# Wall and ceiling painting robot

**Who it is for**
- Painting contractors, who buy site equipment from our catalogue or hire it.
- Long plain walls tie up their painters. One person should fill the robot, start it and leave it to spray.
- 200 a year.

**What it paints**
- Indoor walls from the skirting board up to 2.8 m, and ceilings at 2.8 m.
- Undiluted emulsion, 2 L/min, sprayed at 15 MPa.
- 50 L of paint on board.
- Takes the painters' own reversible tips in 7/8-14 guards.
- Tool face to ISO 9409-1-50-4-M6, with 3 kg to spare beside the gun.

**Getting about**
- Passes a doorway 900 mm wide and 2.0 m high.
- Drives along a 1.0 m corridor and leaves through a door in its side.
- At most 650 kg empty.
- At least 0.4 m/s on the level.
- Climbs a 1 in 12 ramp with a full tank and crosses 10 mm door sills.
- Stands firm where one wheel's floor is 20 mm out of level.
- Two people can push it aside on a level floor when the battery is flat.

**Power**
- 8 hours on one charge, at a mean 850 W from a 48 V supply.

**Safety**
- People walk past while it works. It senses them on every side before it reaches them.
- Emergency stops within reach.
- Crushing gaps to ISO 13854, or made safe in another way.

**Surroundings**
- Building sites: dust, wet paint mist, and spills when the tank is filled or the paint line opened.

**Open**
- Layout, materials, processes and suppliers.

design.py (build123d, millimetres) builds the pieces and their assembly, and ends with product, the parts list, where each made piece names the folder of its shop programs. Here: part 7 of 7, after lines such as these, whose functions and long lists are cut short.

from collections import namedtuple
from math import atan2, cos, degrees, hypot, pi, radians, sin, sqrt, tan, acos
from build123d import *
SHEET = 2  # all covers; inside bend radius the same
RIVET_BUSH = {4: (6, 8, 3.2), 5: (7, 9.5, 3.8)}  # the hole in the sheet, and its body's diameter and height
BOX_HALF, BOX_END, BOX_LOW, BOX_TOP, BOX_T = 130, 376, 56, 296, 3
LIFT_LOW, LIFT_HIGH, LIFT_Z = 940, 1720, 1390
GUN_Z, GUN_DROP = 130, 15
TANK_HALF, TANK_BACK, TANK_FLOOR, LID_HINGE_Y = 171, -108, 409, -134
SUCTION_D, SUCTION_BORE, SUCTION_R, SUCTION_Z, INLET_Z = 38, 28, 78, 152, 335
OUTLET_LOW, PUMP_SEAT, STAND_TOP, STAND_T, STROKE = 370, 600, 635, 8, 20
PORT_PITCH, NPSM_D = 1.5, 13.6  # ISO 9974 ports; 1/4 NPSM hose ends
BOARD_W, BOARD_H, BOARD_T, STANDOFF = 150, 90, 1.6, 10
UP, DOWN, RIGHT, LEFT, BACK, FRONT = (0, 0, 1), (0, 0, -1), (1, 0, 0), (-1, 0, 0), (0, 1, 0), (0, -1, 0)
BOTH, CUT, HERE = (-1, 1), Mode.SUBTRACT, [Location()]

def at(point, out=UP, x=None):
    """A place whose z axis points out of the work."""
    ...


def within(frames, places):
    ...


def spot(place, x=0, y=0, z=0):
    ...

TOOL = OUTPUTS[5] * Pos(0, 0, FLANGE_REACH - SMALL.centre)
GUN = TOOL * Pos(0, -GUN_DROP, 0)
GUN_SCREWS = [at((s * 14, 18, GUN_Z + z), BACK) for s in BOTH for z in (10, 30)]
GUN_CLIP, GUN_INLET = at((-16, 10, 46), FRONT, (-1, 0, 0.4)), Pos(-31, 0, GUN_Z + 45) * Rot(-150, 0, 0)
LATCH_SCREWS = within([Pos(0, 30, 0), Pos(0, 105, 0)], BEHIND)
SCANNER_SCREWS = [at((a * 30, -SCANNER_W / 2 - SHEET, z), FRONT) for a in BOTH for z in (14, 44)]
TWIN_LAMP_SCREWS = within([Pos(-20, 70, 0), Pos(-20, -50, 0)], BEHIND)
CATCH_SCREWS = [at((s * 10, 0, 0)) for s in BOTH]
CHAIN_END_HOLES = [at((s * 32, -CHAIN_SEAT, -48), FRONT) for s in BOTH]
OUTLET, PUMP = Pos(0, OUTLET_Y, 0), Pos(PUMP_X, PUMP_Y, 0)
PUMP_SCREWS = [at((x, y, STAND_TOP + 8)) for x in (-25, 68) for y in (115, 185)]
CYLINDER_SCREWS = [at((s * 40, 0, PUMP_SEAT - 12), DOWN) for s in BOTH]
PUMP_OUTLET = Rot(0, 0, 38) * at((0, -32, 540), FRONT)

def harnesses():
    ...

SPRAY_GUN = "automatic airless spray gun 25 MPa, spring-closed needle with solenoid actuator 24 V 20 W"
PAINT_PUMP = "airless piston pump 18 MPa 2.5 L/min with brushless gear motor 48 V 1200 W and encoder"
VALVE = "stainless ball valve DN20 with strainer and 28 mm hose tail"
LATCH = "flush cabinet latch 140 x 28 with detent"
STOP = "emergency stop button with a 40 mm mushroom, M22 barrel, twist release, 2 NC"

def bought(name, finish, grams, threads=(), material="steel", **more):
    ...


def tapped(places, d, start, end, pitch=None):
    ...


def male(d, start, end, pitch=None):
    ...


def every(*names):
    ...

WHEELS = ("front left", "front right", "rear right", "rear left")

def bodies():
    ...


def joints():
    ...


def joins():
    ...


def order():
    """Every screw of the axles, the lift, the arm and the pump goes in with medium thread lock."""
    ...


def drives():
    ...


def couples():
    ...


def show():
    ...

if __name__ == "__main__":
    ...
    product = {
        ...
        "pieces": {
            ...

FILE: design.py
            "Large joint seal": {"folder": "large_joint_seal", "material": "felt", "finish": "dark grey felt"},
            "Medium joint seal": {"folder": "medium_joint_seal", "material": "felt", "finish": "dark grey felt"},
            "Small joint seal": {"folder": "small_joint_seal", "material": "felt", "finish": "dark grey felt"},
            "Large joint cap": {"folder": "large_joint_cap", "material": "aluminium 6061-T6", "finish": "dark grey paint"},
            "Medium joint cap": {"folder": "medium_joint_cap", "material": "aluminium 6061-T6", "finish": "dark grey paint"},
            "Small joint cap": {"folder": "small_joint_cap", "material": "aluminium 6061-T6", "finish": "dark grey paint"},
            "Large cap screw": {"bought": "ISO10642 M3x8"},
            "Medium cap screw": {"bought": "ISO10642 M3x8"},
            "Small cap screw": {"bought": "ISO10642 M3x8"},
            "Large socket screw": {"bought": "ISO10642 M3x10"},
            "Medium socket screw": {"bought": "ISO10642 M3x10"},
            "Small socket screw": {"bought": "ISO10642 M3x10"},
            "Upper arm": {"folder": "upper_arm", "material": "aluminium A356", "finish": "white paint"},
            "Forearm": {"folder": "forearm", "material": "aluminium A356", "finish": "white paint"},
            "Shoulder link screw": {"bought": "ISO10642 M3x10"},
            "Elbow link screw": {"bought": "ISO10642 M3x10"},
            "Wrist link screw": {"bought": "ISO10642 M3x10"},
            "Tool flange": {"folder": "tool_flange", "material": "aluminium 6061-T6", "finish": "anodised aluminium"},
            "Tool dowel": {"bought": "ISO2338 6x12"},
            "Gun flange": {"folder": "gun_flange", "material": "aluminium 6061-T6", "finish": "anodised aluminium"},
            "Gun arm": {"folder": "gun_arm", "material": "aluminium 6061-T6", "finish": "anodised aluminium"},
            "Tool screw": {"bought": "ISO4762 M6x20"},
            "Spray gun": bought(SPRAY_GUN, "stainless steel", 720, tapped(within([Pos(0, GUN_DROP, 0)], GUN_SCREWS), 5, 8, 18) + male(22.2, GUN_Z + 90, GUN_Z + 104, 1.81), "stainless steel"),
            "Gun needle": bought(SPRAY_GUN, "stainless steel", 40, material="stainless steel"),
            "Tip guard": bought("tip guard 7/8-14 with reversible airless tip 0.64 mm", "light grey plastic", 70, tapped(HERE, 22.2, -GUN_Z - 90, -GUN_Z - 104, 1.81), "stainless steel"),
            "Gun screw": {"bought": "ISO4762 M5x16"},
            "Distance sensor": bought("laser distance sensor 24 V, 0.1 to 2 m", "light grey plastic", 110, material="plastic"),
            "Sensor screw": {"bought": "ISO4762 M4x45"},
            "Upper arm clamp": {"folder": "upper_arm_clamp", "material": "aluminium 6061-T6", "finish": "anodised aluminium"},
            "Forearm clamp": {"folder": "forearm_clamp", "material": "aluminium 6061-T6", "finish": "anodised aluminium"},
            "Hose grommet": bought("slit EPDM cable grommet 16 x 24 x 12", "black rubber", 4, material="rubber"),
            "Clamp screw": {"bought": "ISO4762 M4x20"},
            "Base sleeve left": {"folder": "base_sleeve_left", "material": "fabric", "finish": "#555a68 fabric"},
            "Base sleeve right": {"folder": "base_sleeve_right", "material": "fabric", "finish": "#555a68 fabric"},
            "Shoulder sleeve left": {"folder": "shoulder_sleeve_left", "material": "fabric", "finish": "#555a68 fabric"},
            "Shoulder sleeve right": {"folder": "shoulder_sleeve_right", "material": "fabric", "finish": "#555a68 fabric"},
            "Elbow sleeve left": {"folder": "elbow_sleeve_left", "material": "fabric", "finish": "#555a68 fabric"},
            "Elbow sleeve right": {"folder": "elbow_sleeve_right", "material": "fabric", "finish": "#555a68 fabric"},
            "Wrist sleeve left": {"folder": "wrist_sleeve_left", "material": "fabric", "finish": "#555a68 fabric"},
            "Wrist sleeve right": {"folder": "wrist_sleeve_right", "material": "fabric", "finish": "#555a68 fabric"},
            "Upper arm sleeve": {"folder": "upper_arm_sleeve", "material": "fabric", "finish": "#555a68 fabric"},
            "Forearm sleeve left": {"folder": "forearm_sleeve_left", "material": "fabric", "finish": "#555a68 fabric"},
            "Forearm sleeve right": {"folder": "forearm_sleeve_right", "material": "fabric", "finish": "#555a68 fabric"},
            "Gun cuff left": {"folder": "gun_cuff_left", "material": "fabric", "finish": "#555a68 fabric"},
            "Gun cuff right": {"folder": "gun_cuff_right", "material": "fabric", "finish": "#555a68 fabric"},
            "Chain end": bought("end bracket with strain relief for an energy chain 60 x 22, R63", "black plastic", 120, tapped(CHAIN_END_HOLES, 6, 0, 16), "PA6-GF30"),
            "Energy chain": bought("energy chain 60 x 22, R63, 28 links of 33, with snap-open crossbars", "black plastic", 480, material="PA6-GF30", flexible=True),
            "Chain end screw": {"bought": "ISO7380 M6x16"},
            "Chain grommet": bought("slit EPDM cable grommet 14.5 x 24 x 12", "black rubber", 5, material="rubber"),
            "Sleeve strap": bought("nylon cable tie, band 3.6 wide", "white plastic", 2, material="PA6", flexible=True),
            "Chain bracket": {"folder": "chain_bracket", "material": "mild steel S235", "finish": "#eef1f7 paint"},
            "Chain bracket screw, thread lock": {"bought": "ISO7380 M6x16"},
            "Chain arch sleeve": {"folder": "chain_arch_sleeve", "material": "fabric", "finish": "#c4cad4 fabric"},
            "Chain leg sleeve": {"folder": "chain_leg_sleeve", "material": "fabric", "finish": "#c4cad4 fabric"},
            "Cabinet left": {"folder": "cabinet_left", "material": "steel DC01", "finish": "#eef1f7 paint"},
            "Cabinet right": {"folder": "cabinet_right", "material": "steel DC01", "finish": "#eef1f7 paint"},
            "Cabinet wall left": {"folder": "cabinet_wall_left", "material": "mild steel S235", "finish": "#eef1f7 paint"},
            "Cabinet wall right": {"folder": "cabinet_wall_right", "material": "mild steel S235", "finish": "#eef1f7 paint"},
            "Cabinet screw": {"bought": "ISO7380 M6x12", "material": "stainless steel A2", "finish": "stainless steel"},
            "Stay screw": {"bought": "ISO7380 M6x16"},
            "Chain well wall": {"folder": "chain_well_wall", "material": "steel DC01", "finish": "#eef1f7 paint"},
            "Door left": {"folder": "door_left", "material": "steel DC01", "finish": "#eef1f7 paint"},
            "Door right": {"folder": "door_right", "material": "steel DC01", "finish": "#eef1f7 paint"},
            "Hinge fixed leaf": bought("die-cast friction hinge 40 x 40", "black paint", 28, material="zinc"),
            "Hinge moving leaf": bought("die-cast friction hinge 40 x 40", "black paint", 24, material="zinc"),
            "Rivet bush M4": bought("knurled rivet bush M4 for 2 mm sheet", "stainless steel", 1.3, tapped(HERE, 4, -RIVET_BUSH[4][2], SHEET), "stainless steel"),
            "Rivet bush M5": bought("knurled rivet bush M5 for 3 mm sheet", "stainless steel", 2.2, tapped(HERE, 5, -RIVET_BUSH[5][2], BOX_T), "stainless steel"),
            "Fixed leaf screw": {"bought": "ISO10642 M4x10", "material": "stainless steel A2", "finish": "stainless steel"},
            "Moving leaf screw": {"bought": "ISO10642 M4x10", "material": "stainless steel A2", "finish": "stainless steel"},
            "Latch case": bought(LATCH, "chrome", 130, tapped(LATCH_SCREWS, 4, 2, 9), "zinc"),
            "Latch barrel": bought(LATCH, "chrome", 15, tapped([at((0, 0, -8), DOWN)], 4, 0, 9), "zinc"),
            "Latch cam": bought("cranked cam 70 mm for a cabinet latch", "zinc steel", 25),
            "Latch screw": {"bought": "ISO7380 M4x8"},
            "Cam screw": bought("flanged screw M4 x 8", "zinc steel", 2, male(4, 0, -8)),
            "Lidar hood": {"folder": "lidar_hood", "material": "steel DC01", "finish": "#eef1f7 paint"},
            "Hood frame": {"folder": "hood_frame", "material": "steel DC01", "finish": "#eef1f7 paint"},
            "Recess floor": {"folder": "recess_floor", "material": "steel DC01", "finish": "#eef1f7 paint"},
            "Recess roof": {"folder": "recess_roof", "material": "steel DC01", "finish": "#eef1f7 paint"},
            "Roof post": {"folder": "roof_post", "material": "mild steel S235", "finish": "#eef1f7 paint"},
            "Roof post screw": {"bought": "ISO4762 M6x110"},
            "Recess wall": {"folder": "recess_wall", "material": "steel DC01", "finish": "#eef1f7 paint"},
            "Sill": {"folder": "sill", "material": "steel DC01", "finish": "#eef1f7 paint"},
            "Sill end": {"folder": "sill_end", "material": "steel DC01", "finish": "#eef1f7 paint"},
            "Hood screw": {"bought": "ISO7380 M4x6"},
            "Lidar": bought("2D safety lidar 24 V 8 W, 30 m, with two safety outputs, three field sets chosen by inputs, and navigation data by Ethernet", "black plastic", 900, material="aluminium"),
            "Lidar screw": {"bought": "ISO7380 M4x10"},
            "Arm end cover": {"folder": "arm_end_cover", "material": "steel DC01", "finish": "#eef1f7 paint"},
            "Deck": {"folder": "deck", "material": "steel DC01", "finish": "#eef1f7 paint"},
            "Deck mat": bought("four-wire pressure-sensitive safety mat 5 mm, 30 N, cut to shape, self-adhesive, with an M8 socket", "black rubber", 480, material="rubber NBR"),
            "Scanner niche": {"folder": "scanner_niche", "material": "steel DC01", "finish": "#eef1f7 paint"},
            "Rear lidar": bought("compact 2D safety lidar 24 V 6 W, 80 x 80 x 95, 5 m, with two safety outputs and three field sets chosen by inputs", "black plastic", 500, tapped(SCANNER_SCREWS, 5, SHEET, 12), "aluminium"),
            "Rear lidar screw": {"bought": "ISO4762 M5x10"},
            "Outlet filter": bought("air filter mat G3, 340 x 104 x 8, with self-adhesive hook tape round its edge", "white fabric", 12, material="felt"),
            "Door stop": {"folder": "door_stop", "material": "steel DC01", "finish": "#eef1f7 paint"},
            "Deck screw": {"bought": "ISO7380 M5x10"},
            "Speaker": bought("panel voice alarm speaker 24 V 3 W, 82 x 82", "dark grey plastic", 160, material="plastic"),
            "Speaker screw": {"bought": "ISO7380 M4x8", "finish": "blackened steel"},
            "Isolator": bought("battery isolator switch 60 V 150 A", "#e9e6d2 plastic", 220, material="plastic"),
            "Isolator key": bought("battery isolator switch 60 V 150 A", "black plastic", 20, material="plastic"),
            "Key tether": bought("rubber tether for a battery isolator's key", "black rubber", 2, material="rubber"),
            "Isolator screw": {"bought": "ISO7380 M4x10"},
            "Rating plate": {"folder": "rating_plate", "material": "aluminium 5052-H32", "finish": "aluminium"},
            "Rivet": bought("dome head blind rivet 3.2 x 6", "aluminium", 0.3, material="aluminium", set=True),
            "Emergency stop button": bought(STOP, "chrome", 45, male(22, 0, -14, 1), "plastic"),
            "Emergency stop mushroom": bought(STOP, "#a81828 plastic", 15, material="plastic"),
            "Stop legend disc": bought("emergency stop legend disc 60 mm", "#e6c832 plastic", 3, material="plastic"),
            "Signal lamp": bought("LED signal lamp 22 mm, amber, 24 V 20 mA", "#ffeaa0 plastic", 20, male(22, 0, -10, 1), "plastic"),
            "Reset button": bought("flush push button 22 mm, 1 NO", "stainless steel", 25, male(22, 0, -10, 1)),
            "Start button": bought("flush push button 22 mm, 1 NO, lit blue", "#6a66e0 plastic", 25, male(22, 0, -10, 1)),
            "Back-off button": bought("flush push button 22 mm, 2 NO, spring return, with leads", "yellow plastic", 28, male(22, 0, -10, 1)),
            "Ring nut M22": bought("ring nut M22 x 1", "black plastic", 3, tapped(HERE, 22, -5, 0, 1), "plastic"),
            "Aerial": bought("puck aerial for dual-band Wi-Fi, M12 stud", "black plastic", 40, male(12, 0, -8, 1), "plastic"),
            "Camera": bought("USB panel camera, M12 barrel", "black plastic", 12, male(12, 0, -10, 1), "aluminium"),
            "Ring nut M12": bought("ring nut M12 x 1", "nickel", 3, tapped(HERE, 12, -3, 0, 1)),
            "Work lamp": bought("LED panel lamp 62 mm, 24 V 3 W", "black plastic", 50, male(48, 0, -12, 1.5), "aluminium"),
            "Work lamp lens": bought("LED panel lamp 62 mm, 24 V 3 W", "#d5d9e2 plastic", 4, material="plastic"),
            "Ring nut M48": bought("ring nut M48 x 1.5", "black plastic", 5, tapped(HERE, 48, -5, 0, 1.5), "plastic"),
            "Twin lamp": bought("twin LED marker lamp, amber, 24 V 1 W", "black plastic", 80, tapped(TWIN_LAMP_SCREWS, 4, 2, 7), "plastic"),
            "Twin lamp lens": bought("twin LED marker lamp, amber, 24 V 1 W", "#ffd98a plastic", 6, material="plastic"),
            "Twin lamp screw": {"bought": "ISO7380 M4x6"},
            "Column cover": {"folder": "column_cover", "material": "steel DC01", "finish": "#eef1f7 paint"},
            "Chain cover": {"folder": "chain_cover", "material": "steel DC01", "finish": "#eef1f7 paint"},
            "Head left": {"folder": "head_left", "material": "steel DC01", "finish": "#eef1f7 paint"},
            "Head right": {"folder": "head_right", "material": "steel DC01", "finish": "#eef1f7 paint"},
            "Head strip": {"folder": "head_strip", "material": "mild steel S235", "finish": "light grey paint"},
            "Head screw": {"bought": "ISO7380 M4x6"},
            "Cover lug screw": {"bought": "ISO7380 M4x8"},
            "Head stay screw": {"bought": "ISO7380 M6x12", "material": "stainless steel A2", "finish": "stainless steel"},
            "Column screw": {"bought": "ISO7380 M4x6"},
            "Hatch": {"folder": "hatch", "material": "steel DC01", "finish": "#eef1f7 paint"},
            "Hatch pull": bought("snap-in recessed pull 80 x 42", "black plastic", 14, material="ABS"),
            "Magnetic catch": bought("magnetic catch 32 x 12, 20 N", "black plastic", 14, tapped(CATCH_SCREWS, 3, 2, 10)),
            "Catch screw": {"bought": "ISO7380 M3x6"},
            "Tank shell": {"folder": "tank_shell", "material": "stainless steel 304", "finish": "brushed stainless steel"},
            "Tank back": {"folder": "tank_back", "material": "stainless steel 304", "finish": "brushed stainless steel"},
            "Tank foot": {"folder": "tank_foot", "material": "stainless steel 304", "finish": "brushed stainless steel"},
            "Tank boss": {"folder": "tank_boss", "material": "stainless steel 304", "finish": "brushed stainless steel"},
            "Tank outlet": {"folder": "tank_outlet", "material": "stainless steel 304", "finish": "brushed stainless steel"},
            "Tank washer": bought("large washer ISO 7093 M8", "stainless steel", 6, material="stainless steel A2"),
            "Tank screw": {"bought": "ISO4762 M8x30", "material": "stainless steel A2", "finish": "stainless steel"},
            "Tank lid": {"folder": "tank_lid", "material": "stainless steel 304", "finish": "brushed stainless steel"},
            "Lid grip": {"folder": "lid_grip", "material": "stainless steel 304", "finish": "brushed stainless steel"},
            "Lid grip screw": {"bought": "ISO10642 M4x6", "material": "stainless steel A2", "finish": "stainless steel"},
            "Ball valve": bought(VALVE, "stainless steel", 1100, male(24, OUTLET_LOW, OUTLET_LOW + 14, 1.5), "stainless steel"),
            "Valve ball": bought(VALVE, "stainless steel", 120, material="stainless steel"),
            "Suction hose": bought("wire-reinforced PVC suction hose 28 x 38", "#b8bcbc plastic", 520, material="soft PVC hose"),
            "Hose clip": bought("worm-drive hose clip 32 to 50", "stainless steel", 25, material="stainless steel"),
            "Inlet elbow": bought("swivel hose elbow M24 x 1.5 to 28 mm", "stainless steel", 350, male(24, 370, 384, 1.5), "stainless steel"),
            "Pump stand": {"folder": "pump_stand", "material": "mild steel S235", "finish": "dark grey paint"},
            "Pump stand screw": {"bought": "ISO4762 M8x20"},
            "Pump drive": bought(PAINT_PUMP, "#2f5fa8 paint", 15000, tapped(CYLINDER_SCREWS, 8, 12, 30) + tapped(PUMP_SCREWS[:2], 8, -8, 8), "aluminium"),
            "Pump cylinder": bought(PAINT_PUMP, "stainless steel", 2300, tapped(HERE, 24, -386, -370, 1.5) + tapped([PUMP_OUTLET], 12, 0, 11, PORT_PITCH), "stainless steel"),
            "Pump grommet": bought("EPDM pipe grommet 50 x 76 x 20 with flange", "black rubber", 65, material="rubber EPDM"),
            "Pump piston rod": bought(PAINT_PUMP, "chrome", 380, material="stainless steel"),
            "Throat packing": bought(PAINT_PUMP, "white plastic", 30, material="PTFE"),
            "Piston packing": bought(PAINT_PUMP, "white plastic", 25, material="PTFE"),
            "Outlet fitting": bought("hose nipple M12 x 1.5 to 1/4 NPSM, 35 MPa", "stainless steel", 35, male(12, 0, -10, PORT_PITCH), "stainless steel"),
            "Foot valve ball": bought(PAINT_PUMP, "stainless steel", 33, material="stainless steel"),
            "Cylinder screw": {"bought": "ISO4762 M8x25"},
            "Pump screw": {"bought": "ISO4762 M8x20"},
            "Filter manifold": bought("airless filter manifold 25 MPa with pressure transducer, relief valve set to 21 MPa and spring-opened 24 V priming and dump valve", "stainless steel", 2900, material="stainless steel"),
            "Manifold screw": {"bought": "ISO7380 M4x10"},
            "Return fitting": bought("hose nipple M12 x 1.5 to 1/4 NPSM", "stainless steel", 35, male(12, 0, -14, PORT_PITCH), "stainless steel"),
            "Level sensor": bought("hydrostatic level sensor 24 V, 0 to 15 kPa, M12 x 1.5", "stainless steel", 90, male(12, 0, -14, PORT_PITCH), "stainless steel"),
            "Bonded seal M12": bought("bonded seal M12, stainless washer with FKM lip", "stainless steel", 2, material="stainless steel"),
            "Bonded seal M24": bought("bonded seal M24, stainless washer with FKM lip", "stainless steel", 4, material="stainless steel"),
            "Drive panel": {"folder": "drive_panel", "material": "galvanised steel DX51D", "finish": "zinc steel"},
            "Drive panel screw": {"bought": "ISO7380 M5x10"},
            "Servo drive": bought("servo drive 48 V 30 A, CANopen, with two-channel safe torque off, safe brake output, and safe speed and position monitor", "dark grey paint", 650, material="aluminium"),
            "Distribution strip": bought("fused distribution strip 60 V 100 A, nine switched ways and one permanent", "light grey plastic", 1300, material="plastic"),
            "Arm controller": bought("six-axis motion controller 48 V with brake chopper, safety planes, and a two-channel stop input that cuts and discharges the arm's line", "light grey paint", 3200, material="aluminium"),
            "Converter": bought("DC-DC converter 48 V to 24 V 200 W, fused", "aluminium", 600, material="aluminium"),
            "Fuse block": bought("fuse block 32 V with four 3 A fuses and a return bar", "black plastic", 80, material="plastic"),
            "Computer": bought("fanless industrial computer 24 V 40 W with Ethernet switch, CAN and Wi-Fi", "black paint", 1400, material="aluminium"),
            "Safety relay": bought("configurable two-channel safety relay 24 V, 24 inputs for stop buttons, lidars, edges, mats and speed monitors, ten safety outputs", "yellow plastic", 420, material="plastic"),
            "Inertial sensor": bought("inertial sensor, USB", "red paint", 60, material="aluminium"),
            "Contactor": bought("DC contactor 60 V 150 A with precharge and mirror contact, 24 V coil", "black plastic", 480, material="plastic"),
            "Main fuse": bought("bolt-down fuse 80 V 80 A in its holder", "black plastic", 90, material="plastic"),
            "Panel unit screw": {"bought": "ISO7380 M4x6"},
            "Wall unit screw": {"bought": "ISO7380 M4x6"},
            "Base unit screw": {"bought": "ISO7380 M4x10"},
            "Fan": bought("fan 80 x 25, 24 V 2 W, with guard", "black plastic", 90, material="plastic"),
            "Tie mount": bought("self-adhesive cable tie mount 19 x 19", "white plastic", 1, material="PA6"),
            "Hose P-clip": bought("rubber-lined P-clip 16, M5", "black rubber", 12),
            "Cable P-clip": bought("rubber-lined P-clip 8, M5", "black rubber", 7),
            "Clip screw": {"bought": "ISO7380 M5x10"},
            "Fan screw": {"bought": "ISO4762 M4x35"},
            "Inlet filter": bought("fan filter 80 mm with a G4 paint mist mat behind a snap-off grille", "black plastic", 25, material="plastic"),
            "Inlet filter screw": {"bought": "ISO7380 M4x10"},
            "IO board": {"folder": "io_board", "material": "FR4", "finish": "green"},
            "Board standoff": bought("hexagon standoff M3 x 10, male and female", "brass", 2, male(3, 0, -4) + tapped(HERE, 3, -STANDOFF, -3), "brass"),
            "Board screw": {"bought": "ISO7380 M3x6"},
        },
        "bodies": bodies(),
        "joints": joints(),
        "joins": joins(),
        "couples": couples(),
        "drives": drives(),
        "stops": [{"joint": "lift", "at": LIFT_LOW - LIFT_Z, "between": ["Carriage plate-1", "Lift buffer-1"]},
                  {"joint": "lift", "at": LIFT_HIGH - LIFT_Z, "between": ["Carriage plate-1", "Lift buffer-2"]}],
        "slings": [[copy, "chassis", "carriage"] for copy in every("Energy chain", "Chain arch sleeve")],  # the chain rolls link by link in its sleeve
        "bends": [list(pair) for pair in zip(every("Mast brush left", "Mast brush right"), every("Platform gusset"))],
        "rolls": {"along": LEFT, "wheels": [[f"{name} wheel", f"Tyre-{k + 1}"] for k, name in enumerate(WHEELS)]},
        "tools": [{"on": "Tool flange-1", "at": TOOL.position, "payload_kg": 3}],
        "harnesses": harnesses(),
        "order": order(),
        "show": show(),
        "carries": [{"on": ["Tank back-1"], "newtons": 800}],  # 56 litres of paint; the tank takes 57 to its brim
        "spec": {"grams": 590000, "volts": 48, "watts": 850, "run_hours": 8,
                 "flows": [{"of": "paint", "in": spot(OUTLET, z=TANK_FLOOR - 5), "out": spot(OUTLET, z=SUCTION_Z + 10), "open": {"valve": 0}, "shut": {"valve": 90}, "bore": 16},
                           {"of": "paint", "bar": 150, "in": spot(GUN * GUN_INLET, z=27), "out": spot(GUN, z=GUN_Z + 114), "open": {"needle": 2}, "shut": {"needle": 0}, "bore": 0.6}]},
    }
